**Wheel-legged delivery robot**

**Who needs it and why**
- Our couriers lose time between the van and the customer's door. We want a small robot on wheeled legs that carries a parcel or meal over pavements, kerbs and lobby floors.
- Our own depots will build, repair and run it: 20 a year.

**Goals**
- Carry 15 kg in at least 30 litres, under a powered, locking lid.
- Climb a 125 mm street kerb with full load, from an approach it may choose.
- Keep the cargo within 5° of level with one end on the kerb.
- Drive at 5 km/h or more, and climb 20 % ramps.
- Run 3 hours on a charge at a mean draw of 180 W, from a 48 V battery that suits our chargers.

**Size and mass**
- At most 750 mm wide, for 800 mm doorways, and 950 mm long in any posture, for lifts.
- At most 750 mm high for transport, but visible at 850 mm or more while driving.
- At most 60 kg empty.

**Safety and abuse**
- One stop button halts all drives. Stopped or without power, it must not roll down a 20 % ramp or drop suddenly.
- The locked lid stays shut against a 300 N pull at its edge.
- A knee pressing on the lower side with 200 N does no harm.

**Environment**
- Rain, puddles and road dirt, −5 to 35 °C. Electronics protected to IP54.

**Service**
- Tyres and battery are changed at the depot with hand tools, without opening a motor.

**Cost**
- Parts and bought units: €18,000 a robot.
- All tooling together: €15,000.

---

**What the street asks**

I size for the limits: 60 kg plus 15 kg is 75 kg, or 736 N, so 184 N on each of four wheels.
- Ramp: 736 × 0.196 = 144 N, plus about 20 N of rolling drag.
- Kerb: 125 mm of height between the two ends, with the box level.
- Lid: 300 N at its rear edge, 524 mm from the hinge, gives about 340 N at a lock 464 mm from it.

**Getting up the kerb**

1. **Four rigid legs, each with one driven hip.** A leg with a knee could place its wheel more freely, but would need eight geared joints. The parts budget favours four.

2. **Legs of 220 mm, swinging from 15° to 90° from straight down.** Wheel travel is 220 × cos 15° = 212 mm. A 150 mm leg gives 145 mm, only 20 mm more than the kerb. A 280 mm leg makes the robot 2 × (105 + 280 + 100) = 970 mm long, over the limit; 220 mm gives 850 mm.

3. **Kerbs are taken at a slant, one wheel at a time.** The tyre's radius is less than the kerb, so the wheel must pull itself up the face. At its 15 Nm peak it pulls 150 N, and the hips relieve it of the rest. At a friction of 0.6 it must be pressed on with 250 N: 83 N from each of the other three. Square-on, each rear wheel would have to push 250 N but can give 150 N at most. The rear legs are drawn in first, so that tyre and not leg meets the kerb. No leg is lifted clear: that would put the weight on a diagonal pair, 52 Nm a hip at 43°, with nothing left for balance.

**Holding the box up**

4. **Hip torque.** At the 43° travelling angle a hip needs 184 × 0.22 × sin 43° = 27.6 Nm. A tension spring on a 56 mm crank takes about 3.5 Nm, which leaves 24 Nm. On the kerb, with legs at 80° and 43°, the hips need about 26 and 27 Nm for some seconds.

5. **A frameless motor with one 8:1 planetary stage.** 3.3 Nm × 8 × 0.96 = 25 Nm rated, and 6.9 Nm gives 53 Nm peak. Direct drive would need a motor nearly eight times stronger. The 15-tooth sun, 45-tooth planets and 105-tooth ring are of module 0.8. Sun and planets are case-hardened: at peak each mesh bears 6.9 / 0.006 / 3 = 383 N.

6. **One crossed roller bearing, 70 × 100 × 13, carries each leg.** The tyre's middle lies 84 mm outside it, so it bears 15 Nm of tilting moment standing still. The arm is 16 mm 6061, pocketed along the shin to a 2 mm floor. With the leg level, 184 N at 61 mm twists the shin with 11 Nm, about 30 MPa in its open section.

7. **No hip brake yet.** Without power the drives short their windings, and the body should sink slowly onto polyurethane buffers. Four brakes fewer serve the price, but the sinking body can trap a foot, and on a ramp it sets the robot creeping. Before release each hip's rotor must therefore get a spring-applied brake, at a cost in money and mass. Its room has still to be found: only 7 mm lie between hip and electronics plate.

**Driving and steering**

8. **Gearless hub motors in 200 mm tyres.** The ramp asks 164 N × 0.1 m / 4 = 4.1 Nm a wheel, against 5 Nm rated. A 260 mm tyre would ask 5.3 Nm. A belt from the body would need a second drive through each hip. 160 rpm gives 6.0 km/h. The tyre's middle lies between two 6202 bearings.

9. **The sides run at different speeds to steer.** Steered wheels would add at least two actuators. The price is scrub: a turn on the spot needs an estimated 8.5 Nm a wheel for two seconds, over the rating but under the peak.

10. **A 5 Nm spring-applied brake in every wheel.** Together they hold 200 N against the ramp's 144 N. The stop button cuts their coils directly, as well as the motor contactor.

11. **The tyre comes off outward.** The disc unscrews by its slot, six screws free the clamping ring, and the motor stays shut.

**Dry electronics under a wet box**

12. **A closed bay between the hips.** A bent 2.5 mm tray, two 8 mm hip plates and the deck form it, with foam gaskets, sealant and a membrane vent. The battery stands on a hatch in the tray's floor. Its 13 rows of five cells, 19.5 mm apart, take 254 × 98 mm of the 270 × 130 mm case, and the screws from the hatch stand beside them.

13. **The computer's 30 W go outside.** Its cold plate is screwed through the tray to finned profile in the front chin, with a fan. At an estimated 0.6 K/W the plate reaches 35 + 18 = 53 °C.

14. **Cables.** Each wheel's cable leaves the bay through a gland, rolls in a loop of at least 34 mm radius (7.5 diameters), and runs inside the leg cover. Most other leads enter through four sealed entries below the deck.

**Cargo, lid and being seen**

15. **A 35-litre tub under a motor-driven lid.** The lid, about 2 kg with its middle 0.28 m from the hinge, needs 5.5 Nm; the worm gearmotor gives 7 Nm and holds it anywhere. Its clutch slips at 9 Nm.

16. **A claw locks the lid, and a post takes the pull down to the deck.** At 340 N the 6 × 20 beam across the lid sees 340 × 408 / 4 / 400 = 87 MPa. The claw's neck sees about 100 MPa.

17. **A folding mast.** A 12.7 × 1 aluminium tube puts a red tip at 995 mm in the kerb stance. 30 N at the tip gives 134 MPa at the root.

**Making 20 a year**

- *Outer skins:* thermoformed ABS and polycarbonate on simple formers. Injection moulds of this size would take the whole tooling budget. Side panels taper by 4° to leave the former.
- *Frame:* laser-cut, bent 5052 sheet with inside radii of one thickness; sawn 6063 rails.
- *Hips, legs and wheels:* mostly turned and milled aluminium, with spigots to centre the housings.
- *Gears:* hobbed, hardened and ground sun and planets; a broached ring.
- *Chins, leg covers, ducts and sockets:* printed PA12, which allows bosses and hollows without tools.
- *Tub:* rotomoulded HDPE, drafted 2°.
- *Bought:* motors, bearings, seals, brakes, tyres, battery, computer, sensors, lid gearmotor and lock servo.

**Assembly and service**

1. Build hips and hub motors as closed units; join each hub motor to its leg.
2. Screw the hip plates to the tray; fit computer, heat sink, hips, stop blocks and electronics; close with the deck.
3. Fit chins, legs, springs, skirts and tyres.
4. Raise bulkheads and rails; add mast bracket, lid drive, sensors and lock.
5. Bond face, rear panel and cowl with the frame as jig, and plug in their leads through the deck's window.
6. Fit bay cover, tub, lid, side panels, mast and battery.

For a battery change the robot stands on trestles with its key drawn. Twelve screws free the hatch.

**Check against the brief**

- Payload and volume: 35 litres against 30, met. 15 kg is the design load, not yet shown: standing takes 24 of a hip's rated 25 Nm, so its motor's heat must be worked out.
- 125 mm kerb: to be tested, once the climb has been worked out for wet stone, with less friction than 0.6. It does not climb square-on.
- Level cargo: 212 mm of travel covers the kerb; control to be tested.
- Speed: 6.0 km/h against 5, met. Ramp: the wheels need 4.1 of 5 Nm; the hips' load on a long ramp is to be worked out, then tested.
- Three hours: four strings of cells, 560 Wh, would give 560 / 180 = 3.1 h when new, and frost or age would take them below three hours. The pack therefore has five: 700 Wh / 180 W = 3.9 h when new, and 700 Wh × 0.8 / 180 W = 3.1 h when worn to 80 %. To be tested: a worn pack has almost no reserve for frost, and the hips draw current even when standing. The mean draw has to be measured: hip brakes held open at 8 W each, like the wheels', could add 32 W and leave 700 / 212 = 3.3 h when new, but 560 / 212 = 2.6 h when worn. The model still has no hip brakes. Before release the pack must grow, or the coils be held open on less power and worn packs replaced sooner.
- Chargers: open. The pack charges at 13 × 4.2 = 54.6 V; the buyer must say whether theirs give that.
- Width 650 mm over the wheel discs against 750, length 850 mm with the legs level against 950: met.
- Transport height 666 mm with legs at 43° and mast folded, against 750; mast 995 mm when up, against 850: met.
- Mass: the budget is 45 kg, but adding up the assemblies gives about 52 kg, and the hip brakes will bring it to about 53 kg. All are under 60 kg; to be weighed.
- Stop and ramp holding: not met until the hips have their brakes. The wheel brakes give 200 N against 144 N, but the legs spread as the body sinks, so braked wheels must slip and the robot may creep until it has settled. Slow sinking: to be tested.
- Lid pull: beam and claw hold by calculation, at 87 and 100 MPa where even 5052 sheet yields only at about 160; the whole lid is to be tested, also pulled at a corner.
- Knee load: posts and stop blocks back the skirts; the sheet between them is to be tested.
- IP54 and temperature: to be tested.
- Tyres and battery with hand tools: six screws free a tyre's ring and twelve the hatch, met.
- Cost: neither the €18,000 a robot nor the €15,000 of tooling is costed; both need quotes before release. Four single-joint legs, formed skins and printed parts serve it; the hip brakes and the larger battery add to it.

design.py (build123d, millimetres) builds the pieces and their assembly, and ends with product, the parts list, where each made piece names the folder of its shop programs. Part 1 of 5:

FILE: design.py
"""Wheel-legged delivery robot: a cargo box on four swing legs, each with a geared hip and a hub motor.

Pieces of the box are drawn in the body's frame: x to the rear, y to the right, z up from the hip axes.
Pieces of a hip, leg or wheel are drawn about their axis, with z pointing away from the robot's middle.
"""

import functools
import math
from typing import NamedTuple

from build123d import *


# ---------------------------------------------------------------- axes
TYRE_D, TYRE_W = 200, 65
LEG = 220  # hip axis to wheel axis
HIP_X = 105
FRONT_SWING, REAR_SWING = 80, 43
SWING = (15, 90)
HIP_Z = TYRE_D / 2 + LEG * math.cos(math.radians(REAR_SWING))
ARM_Y, ARM_T = 214, 16  # the arm's inner face, which is the hip's output face
MARKS = (33, 140, 112, 250)

# ---------------------------------------------------------------- skin
HALF_W, NOSE_X = 241, 313
PLAN_R, END_R, END_Z = 1000, 2400, 40  # the ends bulge in plan and lean in toward the roof
ROOF_R, ROOF_X, ROOF_Z, BROW_R = 5200, 185, 405, 28
SKIN, SEAM, BOND, TAPE = 2.5, 0.5, 0.1, 2
FOAM_T, FOAM_GAP = 2, 1.4  # the covers' gaskets, free and squeezed
BUMPER_Z, BROW_Z, TAIL_Z = 100, 361, 377
COWL_X, LID_GAP = -205, 3
CORNER_X, PANEL_FOOT, PANEL_CUT = 284, (174, 6), (283, 96)
PANEL_Y, CROWN_Y, DOME_R, DOME_Z = HALF_W + SEAM, 268, 2600, 215
PANEL_BEVEL, PANEL_DRAFT, PANEL_TOP_R, PANEL_LOW_R = 7, 4, 30, 18
FIXING_X, FIXING_Z, CAP_D, CAP_HOLE = 226, 98, 15, 18
WINDOW, WINDOW_Z, WINDOW_R = (186, 108), 211, 10  # the sensor recess in the face
RECESS, RECESS_Z, RECESS_X = (168, 84), 205, -281
VENT_Y, VENT_Z, VENT_PITCH, VENTS, VENT_D, VENT_EYE = 217, 221, 23, 6, 19, 14
SONAR_Y, SONAR_Z, SONAR_D, SONAR_THREAD = (-180, 0, 180), 117, 16, 12
STOP_Z, KEY_Z, SOCKET_Z, REAR_EYE_Z = 250, 210, 170, 335
CHIN = [(312, BUMPER_Z), (312, 72), (290, 36), (262, -46), (246, -64)]  # on the middle plane
BUMPER_SEAMS = [(312, 93), (307, 64)]  # the lines above and below the lamps
WELL_Y, WELL_Z = 164, 70  # the chins are cut away for the legs, and clear them on their buffers
LAMP_Y, LAMP_Z, LAMP, LAMP_RIM, LAMP_T = 182, 81, (66, 14), 3.5, 4
SILL = [(-218, -63), (218, -63), (174, -17), (-174, -17)]
SILL_T, SILL_BEVEL, SILL_EDGE, SILL_R, SILL_TIP_R = 14, 6, 3, 18, 9  # the pointed tips are rounded so that the tyres clear them by 10
BAR_X, BAR_Z, BAR, BAR_CELLS, BAR_SEAM = 129, -4, (64, 12), 3, (1, 0.6)  # the blue light, and the seams between its cells
MAST_X, MAST_Z, MAST_Y, MAST_LEAN = -207, 341, 273, 32
MAST_D, MAST_WALL, MAST_L, TIP_L, ROOT_D, ROOT_FACE = 12.7, 1, 460, 86, 28, 20
BASE, BASE_Z, BASE_Y, BASE_RIM, BASE_GAP = (36, 76), 322, 254, 4, 2.5

# ---------------------------------------------------------------- chassis and box frame
SHEET, THIN = 2.5, 2  # each is bent at an inside radius of one thickness
BAY_X, FLOOR_Z, DECK_Z, PLATE_T = 200, -64, 90, 8
DECK_TOP, SKIRT_Y = DECK_Z + SHEET, HALF_W - SHEET
TAB_X, TAB_W, TAB_Z, SKIRT_Z = 120, 100, 106, 116
BAY_FOAM, BAY_GAP, BAY_SPACER = 3, 2, 8  # the bay's gaskets, free and squeezed, and the spacers in them
HATCH, HATCH_HOLE, BATTERY = (336, 180), (300, 138), (270, 130, 72)
SHELF, SHELF_Z, MOUNT_H = (380, 216), 16, 20  # the electronics plate
COMPUTER, COMPUTER_Z, FAN, FAN_Z = (110, 100, 38), 15, (80, 25, 71.5), 28  # the fan: square, depth, screws
FINS, FIN_PITCH, FIN_H, FIN_T, SINK_T = 12, 10, 22, (2, 1.3), 3.5  # the heat sink; a fin at its root and tip
WALL_X, WALL_Y, WALL_Z, FOOT_X, CHEEK_Y, CHEEK_Z = 190, 234, 358, 222, 238, 350  # the bulkheads
RAIL, RAIL_Y, RAIL_Z = 20, 225, 345
RAIL_HOLE, HOOK_PEG = 10, (9.4, 4.5)  # the hole in a rail's top, and the panel hook's peg that lies in it
STRIP_X, STRIP_Z = 206, (150, 255)
TUB, TUB_Z, TUB_TOP, TUB_WALL, TUB_DRAFT, TUB_R, TUB_RIM = (370, 400), DECK_TOP + 6, 367, 3, 2, 30, 22
DECK_WINDOW, BAY_LAP, BAY_COVER_T, GASKET_T = (250, 290), 18, 1.5, 8
LID_PIVOT, LID_OPEN, LID_SHAFT = (-235, 362), 85, 12
LID_EYE, LID_FLANGE_T, LID_BOSS, LID_PCD = 36, 4, (18, 13), 26  # a lid hub: its flange, its boss and whole length, its screws
LID_ARM_Y, LID_ARM_T, NECK_R, LINER_Z, LINER_T = 204, 6, (46, 58), 373.7, 1
HINGE_Y, HINGE_T, RIB_Y = 193, 10, 110
HINGE_LEG, HINGE_LEG_Z, HINGE_SCREW_Z = 16, (100, 318), (110, 285, 348)  # a hinge bracket's leg: its depth, its foot and top; the screws
GUTTER, GUTTER_X, GUTTER_Z, GUTTER_Y = (15, 10, 1.5), -206, 377, 245  # width, height, wall; its middle, its underside, its ends
LOCK_X, LOCK_Z, STRIKER_Z, LOCK_OPEN = 228, 325, 358, 35
POST_X, POST_Z = -244, 137.5  # the sensor bracket's web and foot
CAMERA, CAMERA_Z, TILT_Z, TILT, LIDAR_X = (90, 25, 25), 198, 214, 25, -272

# ---------------------------------------------------------------- hip, 126 x 68 with one 8:1 planetary stage
MODULE, SUN, PLANET, RING, SHIFT, BACKLASH = 0.8, 15, 45, 105, 0.3, 0.06
ORBIT, RATIO = MODULE * (SUN + PLANET) / 2, 1 + RING / SUN
FIT, WIDE_FIT, TIGHT, LEAD = 0.02, 0.05, 0.008, 0.5  # on the radius: the play of a spigot and of a large one, a bearing's grip; lead-in chamfers
EDGE_BREAK = 0.3  # cut edges that a hand meets are chamfered by this much before they are coated
PIN_PLAY, PIN_POSITION = 0.03, 0.02  # a pin that is pressed into the carrier slides into its other hole; the zone that holds the axes of both holes
NIP = 0.2  # retainer and arm stand this far off their seats, so that their screws clamp the output bearing's rings
HIP_D, FLANGE_D, FLANGE_FLAT, MOTOR_D, RING_D, CASE_PCD = 126, 150, 64, 120, 118, 107
ROLLER = (70, 100, 13)  # crossed roller bearing
Z_RETAINER, Z_CASE, Z_ROLLER, Z_GEARS, Z_CAGE, Z_LUG = -2, -7, -8, -24, -33, -32
Z_JOINT, Z_MID, Z_MOUNT, Z_STACK, Z_REAR, Z_BACK = -38, -39.5, -42, -45, -66, -70
Z_SHOULDER, Z_PRELOAD, Z_MAGNET = Z_ROLLER - ROLLER[2], Z_REAR - 6, -73.5  # the rotor's rear bearing floats on a wave spring
STATOR, ROTOR = (105, 66.5, 16), (65.5, 56, 16)  # frameless motor: outside, inside, stack
GEAR_W, PIN_D, SUN_SHANK, CAGE_T, POST_D, POST_PCD = 8.6, 8, 8, 3, 12, 64
PLATE_Y = ARM_Y + Z_MOUNT  # the hip plate's outer face
BOARD_T, DRIVE_D, DRIVE_PCD, DRIVE_LIFT, PHASE_R, Z_COVER = 1.6, 94, 84, 6, 42, -99
PLUG_WAY = 16  # passes a motor's MR30 plug

# ---------------------------------------------------------------- leg and wheel
NECK_W, DRUM_D, BLEND_R, LEG_T, CAP_T, CAP_BASE = 78, 138, 60, 24, 47, 116
TAIL, TAIL_W, ARM_FLOOR = 84, 18, 6
CRANK, CRANK_ANGLE, EYE_Y, ANCHOR = 56, 121, 223, (254, 74)  # the assist spring's eyes
SPRING_D, SPRING_WIRE, SPRING_COILS, SPRING_FREE = 22, 2.8, 29, 110
STOP_TOP, STOP_X, BUFFER = -28, 54, (16, 20)  # the tail meets its buffer at 89.3 degrees; the hip's peak torque presses it to 91.4
RIM_D, DISC_D, DISC_FACE, MARK = 144, 152, 128, (21, 61, 4)
W_COVER, W_RIM, W_WEB, W_DISC, W_FACE = 19, 25, 79, 83, 95  # along the wheel's axis, from the arm's outer face
W_CUP, W_STACK, W_END, W_TIP = 21, 43, 69, -6.5
SPINDLE_D, AXLE_D, BRAKE, BRAKE_FLATS = 100, 15, (76, 18), 12
AXLE_FLATS = BRAKE_FLATS - 0.15  # the shaft's round centres the brake hub, and its flats only drive it
HUB_STATOR, HUB_ROTOR = (119, 50, 20), (130, 120, 20)
WHEEL_LIFT = 30  # the wheel drive's standoffs

# ---------------------------------------------------------------- holes
PITCH = {2.5: 0.45, 3: 0.5, 4: 0.7, 5: 0.8, 6: 1, 8: 1.25, 16: 1.5}
CLEAR = {2.5: 2.9, 3: 3.4, 4: 4.5, 5: 5.5, 6: 6.6, 8: 8.5}
CLINCH = {3: (4.2, 6.3, 1.5), 4: (5.4, 7.9, 2), 5: (6.4, 8.7, 2)}  # shank, body, height
X, Y, Z = Vector(1, 0, 0), Vector(0, 1, 0), Vector(0, 0, 1)
FOOT, HEAD = (Align.CENTER, Align.CENTER, Align.MIN), (Align.CENTER, Align.CENTER, Align.MAX)


class Holes(NamedTuple):
    """Like holes that go in against `out`. kind: drill, ream, tap, sink (countersunk for that screw) or flat (flat bottom)."""

    kind: str
    d: float
    points: list
    out: Vector
    depth: float
    through: bool = True

    def places(self, lift=0):
        return [facing(Vector(p) + self.out * lift, self.out) for p in self.points]

    def reversed(self):
        """The same through holes, entered from the other side."""
        return self._replace(points=[tuple(Vector(p) - self.out * self.depth) for p in self.points], out=-self.out)

    def as_(self, kind, d, lift, depth, through=True):
        """The same pattern in the piece that lies `lift` further out."""
        return Holes(kind, d, [tuple(Vector(p) + self.out * lift) for p in self.points], self.out, depth, through)


def facing(at, out):
    return Plane(at, x_dir=Y.cross(out) if abs(Vector(out).Y) < 0.9 else X, z_dir=out).location


def polar(r, angle):
    return r * math.cos(math.radians(angle)), r * math.sin(math.radians(angle))


def circle_of(count, d, z, start=0):
    return [(*polar(d / 2, start + 360 * k / count), z) for k in range(count)]


def four(x, y, *z):
    return [(a * x, b * y, *z) for a in (-1, 1) for b in (-1, 1)]


def cut(*groups):
    """Cuts groups of holes from the part that is being built."""
    for h in groups:
        with Locations(*h.places()):
            Cylinder((CLEAR[h.d] if h.kind == "sink" else h.d) / 2, h.depth, rotation=(0, 0, 35), align=HEAD, mode=Mode.SUBTRACT)
            if h.kind == "tap" and not h.through:
                Cylinder((h.d - PITCH[h.d]) / 2, h.depth + 3 * PITCH[h.d], rotation=(0, 0, 35), align=HEAD, mode=Mode.SUBTRACT)
            if h.kind == "ream" and not h.through:
                Cylinder(h.d / 2 - 0.1, h.depth + 1, align=HEAD, mode=Mode.SUBTRACT)
            if h.kind == "sink":
                Cone(h.d / 2, 1.12 * h.d, 0.62 * h.d, rotation=(0, 0, 35), align=HEAD, mode=Mode.SUBTRACT)


def broken(profile):
    """The corners of a turned profile; a third number on a point is its chamfer."""
    points = []
    for before, here, after in zip(profile[-1:] + profile, profile, profile[1:] + profile[:1]):
        if len(here) == 2:
            points.append(here)
            continue
        for other in (before, after):
            share = here[2] / math.dist(here[:2], other[:2])
            points.append((here[0] + (other[0] - here[0]) * share, here[1] + (other[1] - here[1]) * share))
    return points


def groove(r, z0, z1, d):
    return [(r, z0), (d / 2, z0), (d / 2, z1), (r, z1)]


def half_section(profile):
    with BuildSketch(Plane.XZ) as section:
        Polygon(*broken(profile), align=None)
    return section.sketch


def folded(path, t, plane):
    """The section of a sheet whose middle runs along path, bent at an inside radius of one thickness."""
    with BuildLine() as middle:
        FilletPolyline(*path, radius=1.5 * t)
    return plane * Face(middle.wire().offset_2d(t / 2, side=Side.BOTH)) - [plane * square_end(a, b, t) for a, b in (path[:2], path[:-3:-1])]


def square_end(end, inner, t):
    return Pos(*end) * Rot(0, 0, math.degrees(math.atan2(end[1] - inner[1], end[0] - inner[0]))) * Pos(t / 2, 0) * Face.make_rect(t, 1.2 * t)


# ================================================================ skin
def end_x(y, z, inset=0):
    """How far the box's ends reach from its middle."""
    reach = END_R - PLAN_R + math.sqrt((PLAN_R - inset) ** 2 - y**2)
    return NOSE_X - END_R + math.sqrt(reach**2 - (z - END_Z) ** 2)


def roof_z(x, inset=0):
    return ROOF_Z - ROOF_R + math.sqrt((ROOF_R - inset) ** 2 - (x - ROOF_X) ** 2)


def under_roof(x, y, inset):
    """A place whose z points down, square to the roof."""
    return facing((x, y, roof_z(x, inset)), Vector(ROOF_X - x, 0, ROOF_Z - ROOF_R - roof_z(x, inset)))


@functools.cache
def hull(inset=0, half=HALF_W):
    """The box between its side panels, less a wall of `inset`."""
    with BuildPart() as body:
        for z in range(60, 461, 100):
            with BuildSketch(Plane.XY.offset(z)):
                with BuildLine():
                    ends = [ThreePointArc(*[(end * end_x(y, z, inset), end * y) for y in (-half, 0, half)]) for end in (1, -1)]
                    Line(ends[0] @ 1, ends[1] @ 0)
                    Line(ends[1] @ 1, ends[0] @ 0)
                make_face()
        loft()
        with Locations((ROOF_X, 0, ROOF_Z - ROOF_R)):
            Cylinder(ROOF_R - inset, 600, rotation=(90, 0, 0), mode=Mode.INTERSECT)
        fillet([e for e in body.edges() if e.center().Z > BROW_Z and abs(e.center().Y) < half / 2], BROW_R - inset)
    return body.part


def shell_between(x0, x1, z0, z1, outer=0, inner=SKIN, half=HALF_W):
    """The part of the box's wall that lies between these bounds."""
    with BuildPart() as wall:
        with Locations(((x0 + x1) / 2, 0, (z0 + z1) / 2)):
            Box(x1 - x0, 600, z1 - z0)
        add(hull(outer, half), mode=Mode.INTERSECT)
        add(hull(inner, HALF_W + 9), mode=Mode.SUBTRACT)
    return wall.part


def on_end(y, z, inset=0):
    """The point of the rear end's skin at y and z, and the way that it faces."""
    across = math.asin(y / PLAN_R)
    reach = END_R - PLAN_R * (1 - math.cos(across))
    up = math.asin((z - END_Z) / reach)
    out = Vector(math.cos(across) * math.cos(up), math.sin(across), math.cos(across) * math.sin(up))
    return Vector(NOSE_X - END_R + reach * math.cos(up), y, z) - out * inset, out


def port(d, y, z):
    at, out = on_end(y, z)
    return Holes("drill", d, [tuple(at + out)], out, SKIN + 2)


SONAR_PORTS = [port(SONAR_THREAD + 0.25, y, SONAR_Z) for y in SONAR_Y]
REAR_PORTS = [port(22.25, 0, STOP_Z), port(19.25, 0, KEY_Z), port(20.25, 0, SOCKET_Z), port(SONAR_THREAD + 0.25, 0, REAR_EYE_Z)]  # 22 mm stop button, 19 mm key switch, charge socket, camera
VENT_POINTS = [(side * VENT_Y, VENT_Z + k * VENT_PITCH) for side in (-1, 1) for k in range(VENTS)]
END_PLANE = Plane.YZ.offset(WALL_X)


def window(grow=0):
    with BuildSketch(END_PLANE) as outline:
        with Locations((0, WINDOW_Z)):
            RectangleRounded(WINDOW[0] + 2 * grow, WINDOW[1] + 2 * grow, WINDOW_R + grow)
    return outline.sketch


def make_face_panel():
    """Drawn facing +x, like the rear panel, and turned round in the assembly."""
    with BuildPart() as face:
        add(shell_between(0, NOSE_X, BUMPER_Z + 1, BROW_Z))
        with BuildSketch(END_PLANE):
            with Locations(*VENT_POINTS):
                Circle(VENT_D / 2)
        extrude(amount=150, mode=Mode.SUBTRACT)
        extrude(window(), amount=150, mode=Mode.SUBTRACT)
        cut(*SONAR_PORTS)
    return face.part


def make_rear_panel():
    with BuildPart() as panel:
        add(shell_between(0, NOSE_X, BUMPER_Z + 1, TAIL_Z))
        with BuildSketch(END_PLANE):
            with Locations(*VENT_POINTS):
                Circle(VENT_D / 2)
        extrude(amount=150, mode=Mode.SUBTRACT)
        cut(*SONAR_PORTS, *REAR_PORTS)
    return panel.part


def make_cowl():
    with BuildPart() as cowl:
        add(shell_between(-NOSE_X, COWL_X, BROW_Z + 1, 500, half=HALF_W - SEAM))
    return cowl.part


def make_lid_skin():
    with BuildPart() as lid:
        add(shell_between(COWL_X + LID_GAP, NOSE_X, TAIL_Z + 1, 500, half=HALF_W - SEAM))
    return lid.part


LEDGE_Z, LEDGE_T = (CAMERA_Z - 13.5, TILT_Z), 2.5
PANE, PANE_T, PANE_X, PANE_OPENING = (104, 26.5), 2, 286, (96, 22)
PANE_Z = [z + (LEDGE_T + PANE[1] + SEAM) / 2 for z in LEDGE_Z]
VISOR_R, VISOR_ANGLE, VISOR_Z, VISOR_H = 22, 131, RECESS_Z - RECESS[1] / 2 + BOND, 20  # the lidar's window
HOOD, HOOD_Z, HOOD_WALL, HOOD_FLANGE, HOOD_X = (140, 122), 195, 1.5, 9, -POST_X - THIN + FOAM_GAP  # the sensors' sealed room
HOOD_INSERTS = Holes("flat", 4, [(HOOD_X, y, HOOD_Z + z) for y, z in (*four(40, HOOD[1] / 2 + 5), *four(HOOD[0] / 2 + 5, 35))], -X, 6, False)


def hood_outline(grow, x):
    with BuildSketch(Plane.YZ.offset(x)) as outline:
        with Locations((0, HOOD_Z)):
            RectangleRounded(*(size + 2 * grow for size in HOOD), 6 + grow)
    return outline.sketch


def sensor_hood():
    """It runs back from the bezel round cameras and lidar, and its flange is screwed on a gasket to the sensor plate."""
    with BuildPart() as room:
        extrude(hood_outline(0, HOOD_X), amount=100)
        add(hull(2 * SKIN, HALF_W + 9), mode=Mode.INTERSECT)
    with BuildPart() as hood:
        extrude(hood_outline(HOOD_WALL, HOOD_X), amount=100)
        add(hull(SKIN + 1), mode=Mode.INTERSECT)
        extrude(hood_outline(HOOD_FLANGE, HOOD_X), amount=3)
        with Locations(*HOOD_INSERTS.places()):
            Cylinder(3.9, HOOD_INSERTS.depth + 2, align=HEAD)
        add(room.part, mode=Mode.SUBTRACT)
        cut(HOOD_INSERTS)
    return hood.part


def make_sensor_bezel():
    """The recess in the face, with glazed openings for two depth cameras and the lidar; drawn facing +x."""
    floor = -RECESS_X
    with BuildPart() as flange:
        extrude(window(10), amount=150)
        add(hull(SKIN + BOND), mode=Mode.INTERSECT)
    with BuildPart() as plate:
        extrude(window(-0.4), amount=150)
        add(flange.part)
        add(hull(2 * SKIN, HALF_W + 9), mode=Mode.SUBTRACT)
        add(sensor_hood())
        with BuildSketch(Plane.YZ.offset(floor - SKIN)):
            with Locations((0, RECESS_Z)):
                RectangleRounded(RECESS[0] + 2 * SKIN, RECESS[1] + 2 * SKIN, 6 + SKIN)
        extrude(amount=50)
        add(hull(1.2), mode=Mode.INTERSECT)
        with BuildSketch(Plane.YZ.offset(floor)):
            with Locations((0, RECESS_Z)):
                RectangleRounded(*RECESS, 6)
        extrude(amount=50, mode=Mode.SUBTRACT)
        with BuildSketch(Plane.YZ.offset(floor)):  # ledges over the lidar and between the cameras
            with Locations(*[(0, z) for z in LEDGE_Z]):
                Rectangle(RECESS[0] + 1, LEDGE_T)
        extrude(amount=10)
        with BuildSketch(Plane.YZ.offset(floor)):  # the panes' seat
            with Locations((0, LEDGE_Z[0])):
                Rectangle(PANE[0] + 4, RECESS_Z + RECESS[1] / 2 + 1 - LEDGE_Z[0], align=(Align.CENTER, Align.MIN))
        extrude(amount=PANE_X - floor)
        with BuildSketch(Plane.XY.offset(LEDGE_Z[0])):  # a canopy on the lidar's window
            with Locations((-LIDAR_X, 0)):
                Circle(VISOR_R + PANE_T + 1)
            split(bisect_by=Plane.YZ.offset(floor - 1))
        extrude(amount=LEDGE_T / 2, both=True)
        with BuildSketch(Plane.YZ.offset(PANE_X)):
            with Locations(*[(0, z) for z in PANE_Z]):
                RectangleRounded(*PANE_OPENING, 3)
        extrude(amount=-10, mode=Mode.SUBTRACT)
        with BuildSketch(Plane.YZ.offset(PANE_X - 1.2)):  # room for the tilted camera's upper edge
            with Locations((0, PANE_Z[1] + 2.25)):
                RectangleRounded(PANE_OPENING[0], 28, 2)
        extrude(amount=-10, mode=Mode.SUBTRACT)
        with Locations((-LIDAR_X, 0, CAMERA_Z - 16)):
            Cylinder(VISOR_R - 2, 30, align=HEAD, mode=Mode.SUBTRACT)
    return plate.part


def make_camera_pane():
    with BuildPart() as pane:
        with BuildSketch():
            RectangleRounded(*PANE, 2)
        extrude(amount=PANE_T)
    return pane.part


def make_lidar_window():
    with BuildPart() as visor:
        revolve(half_section([(VISOR_R, 0), (VISOR_R + PANE_T, 0), (VISOR_R + PANE_T, VISOR_H), (VISOR_R, VISOR_H)]), Axis.Z, VISOR_ANGLE)
    return visor.part


STRIP_INSERTS = Holes("flat", 5, [(STRIP_X, CHEEK_Y - THIN, z) for z in STRIP_Z], Y, 9, False)


@functools.cache
def make_corner_strip_a():
    """Bonded behind a corner of the face: six vent eyes, and two posts that reach the bulkhead. Collars in the first and last vent locate it."""
    edge = CHEEK_Y - THIN
    with BuildPart() as pad:
        with Locations((260, edge - 17, 243)):
            Box(100, 34, 222)
        add(hull(2 * SKIN + 1, HALF_W + 9), mode=Mode.SUBTRACT)
        with BuildSketch(END_PLANE):
            with Locations(*VENT_POINTS[VENTS:]):
                Circle(VENT_D / 2)
                Rectangle(4, VENT_D, mode=Mode.SUBTRACT)
        extrude(amount=150, mode=Mode.SUBTRACT)
        with BuildSketch(Plane.XZ.offset(-edge)):
            for z in STRIP_Z:
                Polygon((STRIP_X, z - 6), (300, z - 15), (300, z + 15), (STRIP_X, z + 6), align=None)
        extrude(amount=6)
        with Locations(*STRIP_INSERTS.places()):
            Cylinder(7, 12, align=HEAD)
        add(hull(SKIN + BOND), mode=Mode.INTERSECT)
        cut(STRIP_INSERTS)
    with BuildPart() as collars:
        with BuildSketch(END_PLANE):
            with Locations(VENT_POINTS[VENTS], VENT_POINTS[-1]):
                Circle(VENT_D / 2 - 0.2)
                Circle(VENT_D / 2 - 1.2, mode=Mode.SUBTRACT)
        extrude(amount=150)
        add(shell_between(0, NOSE_X, VENT_Z - 20, BROW_Z, outer=1.2, inner=SKIN + 2), mode=Mode.INTERSECT)
    with BuildPart() as strip:
        with BuildSketch(END_PLANE):
            with Locations(*VENT_POINTS[VENTS:]):
                Circle(VENT_EYE / 2)
        extrude(amount=150)
        add(shell_between(0, NOSE_X, VENT_Z - 20, BROW_Z, inner=SKIN + 2), mode=Mode.INTERSECT)
        add([pad.part, collars.part])
    return strip.part


def make_corner_strip_b():
    return mirror(make_corner_strip_a(), Plane.XZ)


# The side panel lies on its rim: x to the rear, y up, z outward from the robot's middle plane.
def panel_outline(inset, z):
    with BuildSketch(Plane.XY.offset(z)) as outline:
        run = [(PANEL_CUT[k] - PANEL_FOOT[k]) * 1.5 + PANEL_FOOT[k] for k in (0, 1)]
        Polygon((-PANEL_FOOT[0], PANEL_FOOT[1]), PANEL_FOOT, tuple(run), (run[0], 500), (-run[0], 500), (-run[0], run[1]), align=None)
        for side in (-1, 1):
            with Locations(Pos(side * (CORNER_X - END_R), END_Z) * Rot(0, 0, 90)):
                Circle(END_R, mode=Mode.INTERSECT)
        with Locations((ROOF_X, ROOF_Z - ROOF_R)):
            Circle(ROOF_R + 2, mode=Mode.INTERSECT)
        low = outline.vertices().sort_by(Axis.Y)[:4]
        fillet(outline.vertices().sort_by(Axis.Y)[4:], PANEL_TOP_R)
        fillet([v for v in outline.vertices() if any((Vector(v) - Vector(w)).length < 0.01 for w in low)], PANEL_LOW_R)
        if inset:
            offset(amount=-inset)
    return outline.sketch


def dome(inset):
    return Pos(0, DOME_Z, CROWN_Y - DOME_R) * Rot(90, 45, 0) * Solid.make_sphere(DOME_R - inset)


@functools.cache
def dish(inset=0, below=5):
    """The side panel as a solid, less a wall of `inset`; it runs on past its rim."""
    lean, top = math.tan(math.radians(PANEL_DRAFT)), CROWN_Y + 2
    with BuildPart() as body:
        loft([panel_outline(inset + lean * (z - PANEL_Y), z) for z in (PANEL_Y - below, top)], ruled=True)
        add(dome(inset), mode=Mode.INTERSECT)
        chamfer(body.faces().sort_by(SortBy.AREA).filter_by(GeomType.SPHERE)[-1].edges(), PANEL_BEVEL - 0.45 * inset)
    return body.part


def base_outline(grow=0, z=PANEL_Y):
    with BuildSketch(Plane.XY.offset(z)) as outline:
        with Locations((MAST_X, BASE_Z)):
            SlotOverall(BASE[1] + 2 * grow, BASE[0] + 2 * grow, rotation=90)
    return outline.sketch


FIXINGS = [(x, FIXING_Z) for x in (-FIXING_X, 0, FIXING_X)]


@functools.cache
def plain_panel():
    with BuildPart() as panel:
        with Locations((0, DOME_Z, PANEL_Y)):
            Box(700, 600, 40, align=FOOT)
        add(dish(), mode=Mode.INTERSECT)
        add(dish(SKIN, 7), mode=Mode.SUBTRACT)
        with Locations(*[(x, y, PANEL_Y) for x, y in FIXINGS]):
            Cylinder(CAP_HOLE / 2, 40, align=FOOT, mode=Mode.SUBTRACT)
    return panel.part


def make_left_panel():
    with BuildPart() as panel:
        add(plain_panel())
        extrude(base_outline(BASE_GAP), amount=40, mode=Mode.SUBTRACT)
    return panel.part


def make_right_panel():
    return mirror(plain_panel(), Plane.YZ)


def skin_height(x, y):
    return CROWN_Y - DOME_R + math.sqrt(DOME_R**2 - x**2 - (y - DOME_Z) ** 2)


CAP_H, SOCKET_FLOOR, SOCKET_R, BARB, BARB_Z, STEM = 3, 3, 5, 0.3, -4.6, 6
PEG_D, PEG_R, PRY = 3, 11, 5


def socket_peg(x):
    """It lies toward the panel's crown."""
    return tuple(Vector(x, FIXING_Z) + Vector(-x, DOME_Z - FIXING_Z).normalized() * PEG_R)[:2]


def panel_socket(x):
    """Bonded behind a fixing, with a spigot in its hole: it stands on the skirt, clocked by a peg, and holds the screw and its cap."""
    seat = skin_height(x, FIXING_Z) - CAP_H - 1
    with BuildPart() as socket:
        with Locations((x, FIXING_Z, HALF_W)):
            Cylinder(15, 40, align=FOOT)
        add(dome(SKIN + BOND), mode=Mode.INTERSECT)
        with Locations((x, FIXING_Z, HALF_W)):
            Cylinder(CAP_HOLE / 2 - 0.15, 40, align=FOOT)
        add(dome(1), mode=Mode.INTERSECT)
        with Locations((*socket_peg(x), HALF_W)):
            Cylinder(PEG_D / 2, SHEET - 0.2, align=HEAD)
        with Locations((x, FIXING_Z, HALF_W)):
            Cylinder(CLEAR[4] / 2, 40, align=FOOT, mode=Mode.SUBTRACT)
        with Locations((x, FIXING_Z, HALF_W + SOCKET_FLOOR)):
            Cylinder(SOCKET_R, 40, align=FOOT, mode=Mode.SUBTRACT)
        with Locations(Pos(x, FIXING_Z, seat) * Rot(0, 0, math.degrees(math.atan2(FIXING_Z - DOME_Z, x)))):
            Cylinder(CAP_HOLE / 2 - 1, 10, align=FOOT, mode=Mode.SUBTRACT)
            Box(CAP_HOLE / 2 + 0.5, PRY, 10, align=(Align.MIN, Align.CENTER, Align.MIN), mode=Mode.SUBTRACT)  # lets a pick reach the cap's groove
            with Locations((0, 0, BARB_Z + 0.35)):
                Cylinder(SOCKET_R + 2 * BARB, 2.2, align=HEAD, mode=Mode.SUBTRACT)
    return socket.part


def make_middle_socket():
    return panel_socket(0)


def make_corner_socket():
    return panel_socket(FIXING_X)


def make_fixing_cap():
    with BuildPart() as cap:
        revolve(half_section([(0, 0), (CAP_D / 2, 0), *groove(CAP_D / 2, 1, 2.2, CAP_D - 2), (CAP_D / 2, CAP_H + 1, 0.8), (0, CAP_H + 1)]), Axis.Z)  # a pry groove
        leg = SOCKET_R - 0.2  # four legs whose barbs have a 45 degree back, so that the cap comes out whole
        revolve(half_section([(leg - 1, 0), (leg, 0), (leg, BARB_Z + 0.5), (SOCKET_R + BARB, BARB_Z), (SOCKET_R + BARB, BARB_Z - 0.3), (leg, -STEM), (leg - 1, -STEM)]), Axis.Z)
        with PolarLocations(0, 2, angular_range=180):
            Box(CAP_D, 2.4, STEM, align=HEAD, mode=Mode.SUBTRACT)
    return cap.part


def make_panel_hook():
    """Bonded inside the side panel; it hangs over the box's rail. Its peg lies in the rail, so that the panel braces the box fore and aft."""
    top, inner, outer = RAIL_Z + RAIL / 2, RAIL_Y - RAIL / 2, RAIL_Y + RAIL / 2
    with BuildPart() as hook:
        with BuildSketch(Plane.YZ):
            Polygon((top + 4, inner - 3.3), (top + 4, CROWN_Y), (top - 12, CROWN_Y), (top - 12, outer + 0.3), (top, outer + 0.3), (top, inner - 0.3), (top - 3, inner - 0.3), (top - 5, inner - 1.8), (top - 5, inner - 3.3), align=None)
        extrude(amount=80, both=True)
        with Locations((0, top - 7, outer + 12)):
            Box(154, 14, 18, mode=Mode.SUBTRACT)
        with Locations(facing((0, top, RAIL_Y), -Y)):
            Cylinder(HOOK_PEG[0] / 2, HOOK_PEG[1], align=FOOT)
        chamfer(hook.edges(Select.LAST).sort_by(Axis.Y)[0], 1)
        add(dome(SKIN + BOND), mode=Mode.INTERSECT)
    return hook.part


def make_mast_bezel():
    with BuildPart() as bezel:
        extrude(base_outline(BASE_RIM), amount=40)
        add(dome(-0.35), mode=Mode.SUBTRACT)
        extrude(base_outline(BASE_GAP - BOND, BASE_Y - 4), amount=40)
        add(dome(-1.4), mode=Mode.INTERSECT)
        extrude(base_outline(0.2), amount=40, mode=Mode.SUBTRACT)
    return bezel.part


BASE_BACK, ROOT_STEM, STOP_PIN, STOP_PIN_R, MAST_FOLD = 245, 10, 4, 10, 90 - MAST_LEAN  # the mast folds back level
ROOT_Y, ROOT_L, ROOT_THREAD = BASE_Y + 2, 27, (-11, -27)
BASE_PLAY, TRACK_DEPTH = 0.8, 6  # the base stands free in the bezel
BASE_BORE = Holes("drill", ROOT_STEM + 0.2, [(MAST_X, MAST_Z, ROOT_Y)], Z, ROOT_Y - BASE_BACK)
BASE_SCREWS = Holes("sink", 5, [(MAST_X, z, BASE_Y) for z in (298, 318)], Z, BASE_Y - BASE_BACK)


def stop_tracks():
    """The mast's three stop pins run in these."""
    with BuildSketch(Plane((MAST_X, MAST_Z, ROOT_Y))) as tracks:
        for start in (30, 150, 270):
            SlotArc(Edge.make_three_point_arc(*[polar(STOP_PIN_R, start - MAST_LEAN - turn) for turn in (1, MAST_FOLD / 2, MAST_FOLD - 1)]), STOP_PIN + 0.4)
    return tracks.sketch


def make_mast_base():
    """Screwed to the frame's mast bracket through the side panel's opening, so the panel bears none of the mast's load. The root turns greased on its boss."""
    with BuildPart() as base:
        extrude(base_outline(-BASE_PLAY, BASE_BACK), amount=BASE_Y - BASE_BACK)
        with Locations((MAST_X, MAST_Z, BASE_Y)):
            Cylinder(ROOT_D / 2, ROOT_Y - BASE_Y, align=FOOT)
        extrude(stop_tracks(), amount=-TRACK_DEPTH, mode=Mode.SUBTRACT)
        cut(BASE_BORE, BASE_SCREWS)
    return base.part


ROOT_RELIEF = (ROOT_THREAD[0] + 3, ROOT_THREAD[0], 7.7)
MAST_ROOT = [(0, ROOT_L - 0.5), (ROOT_FACE / 2, ROOT_L - 0.5), (ROOT_FACE / 2, ROOT_L), (ROOT_D / 2, ROOT_L, 2.5), (ROOT_D / 2, 0, LEAD), (ROOT_STEM / 2, 0), *groove(ROOT_STEM / 2, *ROOT_RELIEF), (ROOT_STEM / 2, ROOT_THREAD[1], 1), (0, ROOT_THREAD[1])]
ROOT_SOCKET = Holes("flat", MAST_D + 0.1, [(0, ROOT_D / 2, MAST_Y - ROOT_Y)], Y, 22, False)
ROOT_PIN = Holes("ream", STOP_PIN - 0.02, circle_of(3, 2 * STOP_PIN_R, 0, 270), -Z, 7, False)


def make_mast_root():
    with BuildPart() as root:
        revolve(half_section(MAST_ROOT), Axis.Z)
        cut(ROOT_SOCKET, ROOT_PIN)
        with Locations(*ROOT_PIN.places(-ROOT_PIN.depth - 1)):  # the reamer's run-out and the drill's point
            Cylinder(ROOT_PIN.d / 2, 1, align=FOOT, mode=Mode.SUBTRACT)
            Cone(0, ROOT_PIN.d / 2 - 0.1, 0.29 * ROOT_PIN.d, align=HEAD, mode=Mode.SUBTRACT)
    return root.part


MAST_FOOT = ROOT_D / 2 - ROOT_SOCKET.depth


def make_mast_tube():
    """It bears 30 N at the tip; a harder knock bends the tube before the stops break."""
    with BuildPart() as tube:
        with BuildSketch(Plane.XY.offset(MAST_FOOT)):
            Circle(MAST_D / 2)
            Circle(MAST_D / 2 - MAST_WALL, mode=Mode.SUBTRACT)
        extrude(amount=MAST_L - TIP_L - MAST_FOOT)
    return tube.part


def make_mast_tip():
    with BuildPart() as tip:
        Cylinder(MAST_D / 2, TIP_L, align=FOOT)
        split(bisect_by=Plane((0, 0, TIP_L - 7), z_dir=(1, 0, 1)), keep=Keep.BOTTOM)
        fillet(tip.faces().sort_by(Axis.Z)[-1].edges(), 1.5)
        Cylinder(MAST_D / 2 - MAST_WALL - 0.1, 16, align=HEAD)
        chamfer(tip.edges().sort_by(Axis.Z)[0], 1)
    return tip.part


CHIN_AXIS = NOSE_X - PLAN_R
CHIN_INSERTS = Holes("flat", 5, [(278, 75, DECK_Z), (270, 128, DECK_Z), (236, WELL_Y - 6, DECK_Z)], Z, 9, False)
LAMP_TURN = math.degrees(math.asin(LAMP_Y / (CHIN[0][0] - CHIN_AXIS)))
LAMP_AT = Pos(CHIN_AXIS, 0, LAMP_Z) * Rot(0, 0, LAMP_TURN) * Plane.YZ.offset(CHIN[0][0] - CHIN_AXIS).location
LAMP_BOARD, LAMP_BACK, LAMP_SCREW, LAMP_LEDS = (82, 15), -8.5, 37, four(15, (LAMP[1] - LAMP_RIM) / 2)
LAMP_WELL, LAMP_WALL, LAMP_DEPTH = (LAMP_BOARD[0] + 0.4, LAMP_BOARD[1] + 0.4), 1.1, 13  # the board lies in a well that is potted


def chin_solid(inset):
    with BuildPart() as body:
        with BuildSketch(Plane.XZ) as side:
            Polygon((150, 130), (CHIN[0][0], 130), *CHIN[1:], (150, FLOOR_Z), align=None)
            fillet([v for v in side.vertices() if v.X > 200 and v.Y < 130], 20)
            if inset:
                offset(amount=-inset)
        revolve(axis=Axis((CHIN_AXIS, 0, 0), Z), revolution_arc=18)
    return body.part


def lamp_ring(play=0):
    with BuildSketch() as ring:
        RectangleRounded(LAMP[0] + 2 * play, LAMP[1] + 2 * play, 5 + play)
        RectangleRounded(*(size - 2 * (LAMP_RIM + play) for size in LAMP), 2, mode=Mode.SUBTRACT)
    return ring.sketch


def lamp_well():
    with BuildSketch() as well:
        RectangleRounded(*LAMP_WELL, 3)
    return well.sketch


@functools.cache
def make_chin_a():
    """Half of the black lower body at one end: bumper, lamp seat, chin, and the inner wall of a wheel well."""
    # The lower body is split at its middle to fit the printer
    back = BAY_X + SHEET + SEAM
    with BuildPart() as chin:
        add(chin_solid(0))
        add(chin_solid(SKIN), mode=Mode.SUBTRACT)
        with Locations((260, WELL_Y - SKIN / 2, WELL_Z - 14)):  # the well's wall stops under the lamp's cable
            Box(120, SKIN, 130, align=HEAD)
        for x, y, z in CHIN_INSERTS.points[:2]:
            with BuildSketch(Plane.XZ.offset(-y)):
                Polygon((x, z), (x, z - 14), (NOSE_X, z - 70), (NOSE_X, z), align=None)
            extrude(amount=1.5, both=True)
        with Locations(*CHIN_INSERTS.points[:2]):
            Cylinder(6, 14, align=HEAD)
        with Locations(CHIN_INSERTS.points[2]):
            Cylinder(5.5, 60, align=HEAD)
        with Locations(LAMP_AT):
            Box(*(size + 2 * LAMP_WALL for size in LAMP_WELL), LAMP_DEPTH, align=HEAD)
        add(chin_solid(0), mode=Mode.INTERSECT)
        with Locations((back, 0.2, BUMPER_Z)):
            Box(150, SKIRT_Y - 0.4, 200, align=(Align.MIN, Align.MIN, Align.MAX), mode=Mode.INTERSECT)
        with Locations((back, WELL_Y, WELL_Z)):
            Box(150, 100, 200, align=(Align.MIN, Align.MIN, Align.MAX), mode=Mode.SUBTRACT)
        with BuildSketch(Plane.XY.offset(FLOOR_Z)):  # slots drain it, and in front let the cooling air out
            with Locations(*[(back + SINK_T + FIN_H / 2, FIN_PITCH * (k + 0.6)) for k in range(FINS // 2 - 1)]):
                RectangleRounded(FIN_H, FIN_PITCH - 2.5, 2)
        extrude(amount=2 * SKIN, mode=Mode.SUBTRACT)
        with BuildSketch(Plane.XZ):
            with Locations(*BUMPER_SEAMS):
                Circle(1)
        revolve(axis=Axis((CHIN_AXIS, 0, 0), Z), revolution_arc=18, mode=Mode.SUBTRACT)
        extrude(LAMP_AT * lamp_ring(0.15), amount=-LAMP_T, mode=Mode.SUBTRACT)
        with Locations(LAMP_AT * Pos(0, 0, -LAMP_T)):
            with Locations(*LAMP_LEDS):
                Box(24, LAMP_RIM - 0.5, 3, align=HEAD, mode=Mode.SUBTRACT)
        with Locations(LAMP_AT * Pos(0, 0, -LAMP_T - 1.5)):
            Box(LAMP[0] - 6, LAMP[1] - 1, 5, align=HEAD, mode=Mode.SUBTRACT)
        extrude(LAMP_AT * Pos(0, 0, LAMP_BACK) * lamp_well(), amount=-5, mode=Mode.SUBTRACT)
        with Locations(*[LAMP_AT * Pos(x, 0, LAMP_BACK) for x in (-LAMP_SCREW, LAMP_SCREW)]):
            Cylinder(0.85, 6, align=FOOT, mode=Mode.SUBTRACT)
        cut(CHIN_INSERTS)
    return chin.part


def make_chin_b():
    return mirror(make_chin_a(), Plane.XZ)


def make_lamp_ring():
    with BuildPart() as ring:
        extrude(lamp_ring(), amount=LAMP_T)
    return ring.part


# Skirt and sill lie flat: x to the rear, y up.
SILL_SCREWS = [(x, -42) for x in (-160, -55, 55, 160)]
SKIRT_SCREWS = [(side * TAB_X + k * 35, TAB_Z) for side in (-1, 1) for k in (-1, 1)]
SKIRT_POST = (0, 66)
SIDE_BOARD, SIDE_X, SIDE_LIFT = (282, 44), 23, 4  # its size, its middle, its posts
SIDE_SCREWS = [(SIDE_X + 90 * (k - 1.5), y) for k in range(4) for y in (-18, 18)]


def bar_outline(grow=0):
    """Square in front and round behind."""
    with BuildSketch() as outline:
        SlotOverall(BAR[0] + 2 * grow, BAR[1] + 2 * grow)
        RectangleRounded(BAR[0] / 2 + grow, BAR[1] + 2 * grow, 1 + grow, align=(Align.MAX, Align.CENTER))
    return outline.sketch


def make_skirt():
    """The black side of the lower body; it hides the hips and carries the sill, the side board and the side panel."""
    edge = [(CHIN_AXIS + math.sqrt((x - CHIN_AXIS) ** 2 - SKIRT_Y**2), z) for x, z in CHIN[:4]]
    half = [(250, SKIRT_Z), (262, BUMPER_Z), *[(round(x), z) for x, z in edge], (216, FLOOR_Z + 3)]
    with BuildPart() as skirt:
        with BuildSketch() as flat:
            Polygon(*half, *[(-x, z) for x, z in half[::-1]], align=None)
            fillet([v for v in flat.vertices() if v.Y < 80], 12)
            with Locations((-108, 62), (108, 62)):
                RectangleRounded(190, 58, 14, mode=Mode.SUBTRACT)
            with Locations(*[(x, y + 15) for x, y in map(socket_peg, (-FIXING_X, 0, FIXING_X))]):
                SlotCenterToCenter(30, PEG_D + 0.4, rotation=90, mode=Mode.SUBTRACT)
            with Locations((BAR_X, BAR_Z)):
                add(bar_outline(BOND), mode=Mode.SUBTRACT)
            for points, d in ((SILL_SCREWS + SKIRT_SCREWS, CLEAR[4]), ([SKIRT_POST], CLEAR[5]), (FIXINGS, CLINCH[4][0]), (SIDE_SCREWS, CLINCH[3][0])):
                with Locations(*points):
                    Circle(d / 2, mode=Mode.SUBTRACT)
        extrude(amount=SHEET)
    return skirt.part


BAR_SEAM_X = [BAR[0] * (k / BAR_CELLS - 0.5) for k in range(1, BAR_CELLS)]


def make_sill_lens():
    with BuildPart() as lens:
        extrude(bar_outline(), amount=SHEET)
        with Locations(*[(x, 0, SHEET) for x in BAR_SEAM_X]):
            Box(BAR_SEAM[0], BAR[1], BAR_SEAM[1], align=HEAD, mode=Mode.SUBTRACT)
    return lens.part


SILL_TAPS = Holes("tap", 4, [(x, y, 0) for x, y in SILL_SCREWS], -Z, 7, False)
SILL_POCKET, SILL_RIB, SILL_NOOK = 12, 12, 38  # the pockets' depth, the ribs between them, and the corner pocket in each tip


def sill_outline():
    with BuildSketch() as outline:
        Polygon(*SILL, align=None)
        fillet(outline.vertices().group_by(Axis.Y)[-1], SILL_R)
        fillet(outline.vertices().group_by(Axis.Y)[0], SILL_TIP_R)
    return outline.sketch


def sill_pockets():
    with BuildSketch() as pockets:
        for (x0, y), (x1, _) in zip(SILL_SCREWS, SILL_SCREWS[1:]):
            with Locations(((x0 + x1) / 2, y)):
                Rectangle(x1 - x0 - SILL_RIB, 34)
        for end in (-1, 1):
            with Locations((end * (SILL_SCREWS[-1][0] + SILL_RIB / 2), SILL_SCREWS[-1][1] - 17)):
                Polygon(*[(0, 0), (end * SILL_NOOK, 0), (0, SILL_NOOK)][::end], align=None)
        fillet(pockets.vertices(), 6.5)
    return pockets.sketch


def sill_crest(inset, z):
    """The line of the bevel along the sill's top and ends, closed well below the sill."""
    (x0, y0), (x1, y1) = SILL[1:3]
    with BuildSketch(Plane.XY.offset(z)) as crest:
        Polygon((x1 - 2 * x0, 2 * y0 - y1), (2 * x0 - x1, 2 * y0 - y1), *SILL[2:], align=None)
        fillet(crest.vertices().group_by(Axis.Y)[-1], SILL_R)
        offset(amount=-inset, kind=Kind.INTERSECTION)
    return crest.sketch


def make_sill():
    with BuildPart() as sill:
        loft([sill_crest(SILL_BEVEL - SILL_T, 0), sill_crest(SILL_BEVEL, SILL_T)], ruled=True)
        extrude(sill_outline(), amount=SILL_T, mode=Mode.INTERSECT)
        with Locations(Pos(0, SILL[0][1], SILL_T) * Rot(45, 0, 0)):  # the lower edge is bevelled too
            Box(2 * SILL[1][0], SILL_EDGE * math.sqrt(2), SILL_EDGE * math.sqrt(2), mode=Mode.SUBTRACT)
        extrude(sill_pockets(), amount=SILL_POCKET, mode=Mode.SUBTRACT)
        cut(SILL_TAPS)
    return sill.part


# ================================================================ hip
RETAINER_TAPS = Holes("tap", 3, circle_of(6, CASE_PCD, Z_CASE), Z, 7, False)
RING_TAPS = Holes("tap", 3, circle_of(6, CASE_PCD, Z_GEARS, 30), -Z, 11, False)
RING_DOWELS = Holes("ream", 3, circle_of(2, CASE_PCD, Z_GEARS, 15), -Z, 6, False)
LUG_HOLES = Holes("drill", CLEAR[5], [(*polar(69, side + a), Z_LUG) for side in (0, 180) for a in (-50, -15, 15, 50)], Z, Z_LUG - Z_JOINT)  # eight M5 on a 138 circle
KEEPER_TAPS = Holes("tap", 3, circle_of(2, 138, Z_JOINT), Z, Z_JOINT - Z_MOUNT)
KEEPER_HOLES = KEEPER_TAPS.as_("drill", CLEAR[3], Z_LUG - Z_JOINT, Z_LUG - Z_JOINT)
MOTOR_LUG_HOLES = LUG_HOLES.as_("drill", CLEAR[5], Z_JOINT - Z_LUG, Z_JOINT - Z_MOUNT)
DRIVE_TAPS = Holes("tap", 3, circle_of(3, DRIVE_PCD, Z_BACK, 90), -Z, Z_REAR - Z_BACK)
PHASE_HOLE = Holes("drill", PLUG_WAY, [(0, -PHASE_R, Z_BACK)], -Z, Z_REAR - Z_BACK)
ARM_TAPS = Holes("tap", 6, circle_of(6, 50, 0, 30), Z, 12, False)  # six M6 on a 50 circle
ARM_DOWELS = Holes("ream", 5, circle_of(2, 50, 0), Z, 7, False)
PIN_SEATS = Holes("ream", PIN_D - 0.02, circle_of(3, 2 * ORBIT, Z_GEARS), -Z, 9, False)
CAGE_TAPS = Holes("tap", 3, circle_of(3, POST_PCD, Z_CAGE, 60), -Z, 9, False)
NOSE_D, SLEEVE_D, PILOT_D, JOURNAL_D, JOURNAL_SEAT = 116, 80, 30, 17, 26  # 80 x 90 x 5 seal, 6803 bearings

GEAR_HOUSING = [
    (ROLLER[1] / 2 - TIGHT, Z_CASE, LEAD), (NOSE_D / 2, Z_CASE, LEAD), (NOSE_D / 2, Z_SHOULDER), (HIP_D / 2, Z_SHOULDER, 1), (HIP_D / 2, Z_LUG),
    (FLANGE_D / 2, Z_LUG, LEAD), (FLANGE_D / 2, Z_JOINT, LEAD), (RING_D / 2, Z_JOINT, LEAD), (RING_D / 2, Z_GEARS), (45, Z_GEARS, LEAD),
    (45, Z_SHOULDER), (ROLLER[1] / 2 - TIGHT, Z_SHOULDER)]
MOTOR_HOUSING = [
    (RING_D / 2, Z_JOINT, LEAD), (FLANGE_D / 2, Z_JOINT, LEAD), (FLANGE_D / 2, Z_MOUNT, LEAD), (MOTOR_D / 2 - WIDE_FIT, Z_MOUNT), (MOTOR_D / 2 - WIDE_FIT, Z_MOUNT - 9),
    (56, Z_MOUNT - 12), (56, Z_BACK, 1), (17, Z_BACK), (17, Z_PRELOAD - 1, LEAD), (11.5, Z_PRELOAD - 1), (11.5, Z_PRELOAD), (JOURNAL_SEAT / 2 + TIGHT, Z_PRELOAD),
    (JOURNAL_SEAT / 2 + TIGHT, Z_REAR, 0.3), (51, Z_REAR), (51, Z_STACK - STATOR[2]), (STATOR[0] / 2 + FIT, Z_STACK - STATOR[2]), (STATOR[0] / 2 + FIT, Z_MID - 0.2, LEAD), (RING_D / 2, Z_MID - 0.2)]
SPLIT_GROOVE = (123.5, 2, 1.15)  # for a 122 x 1.5 O-ring between the two housings: mean diameter, width, depth
MID_GROOVE = (-34.5, -36.5, 115.6)  # for a 1.5 O-ring: from, to, diameter
MID_WALL = [
    (44, Z_CAGE, LEAD), (RING_D / 2 - WIDE_FIT, Z_CAGE, 0.3), *groove(RING_D / 2 - WIDE_FIT, *MID_GROOVE), (RING_D / 2 - WIDE_FIT, Z_MID, 0.3),
    (17, Z_MID), (17, Z_STACK + 1, LEAD), (JOURNAL_SEAT / 2 + TIGHT, Z_STACK + 1, 0.3), (JOURNAL_SEAT / 2 + TIGHT, Z_STACK + 6), (11.5, Z_STACK + 6), (11.5, -37), (44, -37)]
RETAINER = [
    (45, Z_RETAINER, LEAD), (NOSE_D / 2, Z_RETAINER, LEAD), (NOSE_D / 2, Z_CASE + NIP), (ROLLER[1] / 2 - FIT, Z_CASE + NIP), (ROLLER[1] / 2 - FIT, Z_ROLLER, 0.3),
    (44, Z_ROLLER), (44, Z_CASE), (45, Z_CASE)]
SLEEVE_R = ROLLER[0] / 2 + TIGHT + WIDE_FIT
SEAL_SLEEVE = [(SLEEVE_R, 0, 0.3), (SLEEVE_D / 2, 0, LEAD), (SLEEVE_D / 2, Z_ROLLER, 1), (SLEEVE_R, Z_ROLLER, LEAD)]
CARRIER_BORE = (30, -4)  # diameter, floor
CARRIER = [
    (0, 3), (PILOT_D / 2 - FIT, 3, LEAD), (PILOT_D / 2 - FIT, -NIP), (ROLLER[0] / 2 + TIGHT, -NIP, LEAD), (ROLLER[0] / 2 + TIGHT, Z_SHOULDER), (SLEEVE_D / 2, Z_SHOULDER, 0.3),
    (SLEEVE_D / 2, Z_CAGE), (CARRIER_BORE[0] / 2, Z_CAGE), (CARRIER_BORE[0] / 2, CARRIER_BORE[1]), (0, CARRIER_BORE[1])]
CAGE = [(10, Z_CAGE, 0.3), (39, Z_CAGE, 0.3), (39, Z_CAGE - CAGE_T, 0.3), (10, Z_CAGE - CAGE_T, 0.3)]
RING_BLANK = [(MODULE * (RING / 2 - 1 - SHIFT) + 0.3, Z_GEARS), (RING_D / 2 - WIDE_FIT, Z_GEARS, LEAD), (RING_D / 2 - WIDE_FIT, Z_CAGE, LEAD), (MODULE * (RING / 2 - 1 - SHIFT) + 0.3, Z_CAGE)]
SUN_TIP, PLANET_TIP, Z_SUN_END, Z_SET = MODULE * (SUN / 2 + 1 + SHIFT), MODULE * (PLANET / 2 + 1 - SHIFT), -60, -54
SUN_SEAT, Z_SUN_NECK, PLANET_BORE, MAGNET_SEAT = SUN_SHANK + 0.03, Z_STACK + 6, 11.985, (6.05, 2.5)  # the bore is 12 N6, for an HK0808 cup on an h6 pin
SUN_BLANK = [(0, Z_GEARS), (SUN_TIP, Z_GEARS, 0.3), (SUN_TIP, Z_CAGE, 0.3), (5, Z_CAGE), (5, Z_SUN_NECK), (SUN_SEAT / 2, Z_SUN_NECK), (SUN_SEAT / 2, Z_SUN_END, LEAD), (0, Z_SUN_END)]
SUN_FLAT = (3.4, 6)  # from the axis, length
PLANET_BLANK = [(PLANET_BORE / 2, 0, 0.3), (PLANET_TIP, 0, 0.3), (PLANET_TIP, GEAR_W, 0.3), (PLANET_BORE / 2, GEAR_W, 0.3)]
PLANET_WINDOWS = Holes("drill", 6, circle_of(6, 22.5, GEAR_W), Z, GEAR_W)


def magnet_seat(z):
    return [(MAGNET_SEAT[0] / 2, z), (MAGNET_SEAT[0] / 2, z + MAGNET_SEAT[1]), (0, z + MAGNET_SEAT[1])]


JOURNAL_R = (JOURNAL_D + 0.004) / 2  # k5, for bearings of clearance C3; both outer rings slide in H7 seats, and the wave spring keeps the front one on its shoulder
SUN_RELIEF = (8.3, Z_STACK - 3)  # diameter, floor: the sun is pressed only into the shaft's body, and leaves the journal its size
ROTOR_SHAFT = [
    (SUN_RELIEF[0] / 2, Z_STACK + 6, 0.3), (JOURNAL_R, Z_STACK + 6, 0.3), (JOURNAL_R, Z_STACK + 1), (9.8, Z_STACK + 1), (9.8, Z_STACK), (ROTOR[1] / 2 - FIT, Z_STACK, LEAD),
    (ROTOR[1] / 2 - FIT, Z_STACK - ROTOR[2]), (30, Z_STACK - ROTOR[2]), (30, Z_STACK - ROTOR[2] - 2, 0.3), (9.8, Z_STACK - ROTOR[2] - 2), (9.8, Z_REAR), (JOURNAL_R, Z_REAR),
    (JOURNAL_R, Z_REAR - 5, 0.3), (5, Z_REAR - 5), (5, Z_MAGNET, 0.3), *magnet_seat(Z_MAGNET), (0, Z_SUN_END - 3), (SUN_SHANK / 2 - 0.1, Z_SUN_END - 3),
    (SUN_SHANK / 2 - 0.1, Z_SUN_END - 1), (SUN_SHANK / 2, Z_SUN_END - 1), (SUN_SHANK / 2, SUN_RELIEF[1] - 0.1), (SUN_RELIEF[0] / 2, SUN_RELIEF[1])]
ROTOR_WINDOWS = Holes("drill", 12, circle_of(6, 38, Z_STACK, 0)[1:], Z, ROTOR[2] + 2)
ROTOR_SET = [Holes("drill", 5, [(ROTOR[1] / 2, 0, Z_SET)], X, 16, False), Holes("tap", 4, [(12, 0, Z_SET)], X, 10)]


def lug_flats():
    with BuildSketch(Plane.XY.offset(Z_LUG)) as flats:
        with Locations((0, FLANGE_FLAT + 10), (0, -FLANGE_FLAT - 10)):
            Rectangle(FLANGE_D, 20)
    return flats.sketch


def make_gear_housing():
    with BuildPart() as housing:
        revolve(half_section(GEAR_HOUSING), Axis.Z)
        extrude(lug_flats(), amount=Z_MOUNT, mode=Mode.SUBTRACT)
        d, width, depth = SPLIT_GROOVE
        with BuildSketch(Plane.XY.offset(Z_JOINT)):
            Circle((d + width) / 2)
            Circle((d - width) / 2, mode=Mode.SUBTRACT)
        extrude(amount=depth, mode=Mode.SUBTRACT)
        cut(RETAINER_TAPS, RING_TAPS, RING_DOWELS, LUG_HOLES, KEEPER_HOLES)
    return housing.part


def make_motor_housing():
    with BuildPart() as housing:
        revolve(half_section(MOTOR_HOUSING), Axis.Z)
        extrude(lug_flats(), amount=Z_MOUNT, mode=Mode.SUBTRACT)
        cut(MOTOR_LUG_HOLES, KEEPER_TAPS, DRIVE_TAPS, PHASE_HOLE)
    return housing.part


MID_HOLES = RING_TAPS.as_("sink", 3, Z_GEARS - Z_MID, Z_CAGE - Z_MID)
RETAINER_HOLES = RETAINER_TAPS.as_("sink", 3, Z_RETAINER - Z_CASE, Z_RETAINER - Z_CASE)
CAGE_HOLES = [CAGE_TAPS.as_("sink", 3, CAGE_T, CAGE_T), PIN_SEATS.as_("ream", PIN_D + PIN_PLAY, Z_GEARS - Z_CAGE + CAGE_T, CAGE_T)]
RING_HOLES = [RING_TAPS.as_("drill", CLEAR[3], Z_GEARS - Z_CAGE, Z_GEARS - Z_CAGE), RING_DOWELS.as_("ream", 3.02, Z_GEARS - Z_CAGE, Z_GEARS - Z_CAGE),
              Holes("drill", 11, [(*polar(51, a), Z_CAGE) for a in range(0, 360, 15) if a % 60 != 30 and a % 180 != 15], -Z, Z_GEARS - Z_CAGE)]


def make_mid_wall():
    with BuildPart() as wall:
        revolve(half_section(MID_WALL), Axis.Z)
        cut(MID_HOLES)
    return wall.part


def make_bearing_retainer():
    """Its spigot clamps the output bearing's outer ring; flange sealant fills the gap under its rim."""
    with BuildPart() as retainer:
        revolve(half_section(RETAINER), Axis.Z)
        cut(RETAINER_HOLES)
    return retainer.part


def make_seal_sleeve():
    """The lip seal's track. The arm clamps it on the output bearing, with flange sealant on both its faces."""
    with BuildPart() as sleeve:
        revolve(half_section(SEAL_SLEEVE), Axis.Z)
    return sleeve.part


def carrier_posts():
    with BuildSketch(Plane.XY.offset(Z_GEARS)) as posts:
        with Locations(*[p[:2] for p in CAGE_TAPS.points]):
            Circle(POST_D / 2)
    return posts.sketch


def make_carrier():
    with BuildPart() as carrier:
        revolve(half_section(CARRIER), Axis.Z)
        split(bisect_by=Plane.XY.offset(Z_GEARS))
        extrude(carrier_posts(), amount=Z_CAGE - Z_GEARS)
        cut(ARM_TAPS, ARM_DOWELS, PIN_SEATS, CAGE_TAPS)
    return carrier.part


def make_carrier_plate():
    with BuildPart() as plate:
        revolve(half_section(CAGE), Axis.Z)
        cut(*CAGE_HOLES)
    return plate.part


def flanks(teeth, shift, thin, radii):
    """Points at these radii on the rising and the falling flank of each involute tooth; the first tooth points along x."""
    involute = lambda a: math.tan(a) - a
    pressure, base = math.radians(20), MODULE * teeth / 2 * math.cos(math.radians(20))
    at_pitch = (math.pi / 2 + 2 * shift * math.tan(pressure) - thin / MODULE) / teeth + involute(pressure)
    half = [math.degrees(at_pitch - involute(math.acos(min(base / r, 1)))) for r in radii]
    return [[polar(r, 360 * k / teeth + side * a) for r, a in list(zip(radii, half))[::-side]] for k in range(teeth) for side in (-1, 1)]


def toothed(teeth, shift, thin, root, tip, z):
    runs = flanks(teeth, shift, thin, (root, (root + tip) / 2, tip))
    edges = [e for run, after in zip(runs, runs[1:] + runs[:1]) for e in (Edge.make_three_point_arc(*run), Edge.make_line(run[-1], after[0]))]
    return Pos(0, 0, z) * Face(Wire(edges))


RING_SPACES = (RING, -SHIFT, -BACKLASH, RING_BLANK[0][0] - 0.1, MODULE * (RING / 2 + 1.25 - SHIFT))


def make_sun():
    with BuildPart() as sun:
        revolve(half_section(SUN_BLANK), Axis.Z)
        with BuildSketch(Plane.XY.offset(Z_CAGE)):
            Circle(SUN_TIP + 1)
            add(toothed(SUN, SHIFT, BACKLASH, SUN_TIP - 2.25 * MODULE, SUN_TIP + 0.05, 0), mode=Mode.SUBTRACT)
        extrude(amount=Z_GEARS - Z_CAGE, mode=Mode.SUBTRACT)
        with Locations((SUN_FLAT[0] + 1, 0, Z_SET)):
            Box(2, 10, SUN_FLAT[1], mode=Mode.SUBTRACT)
    return sun.part
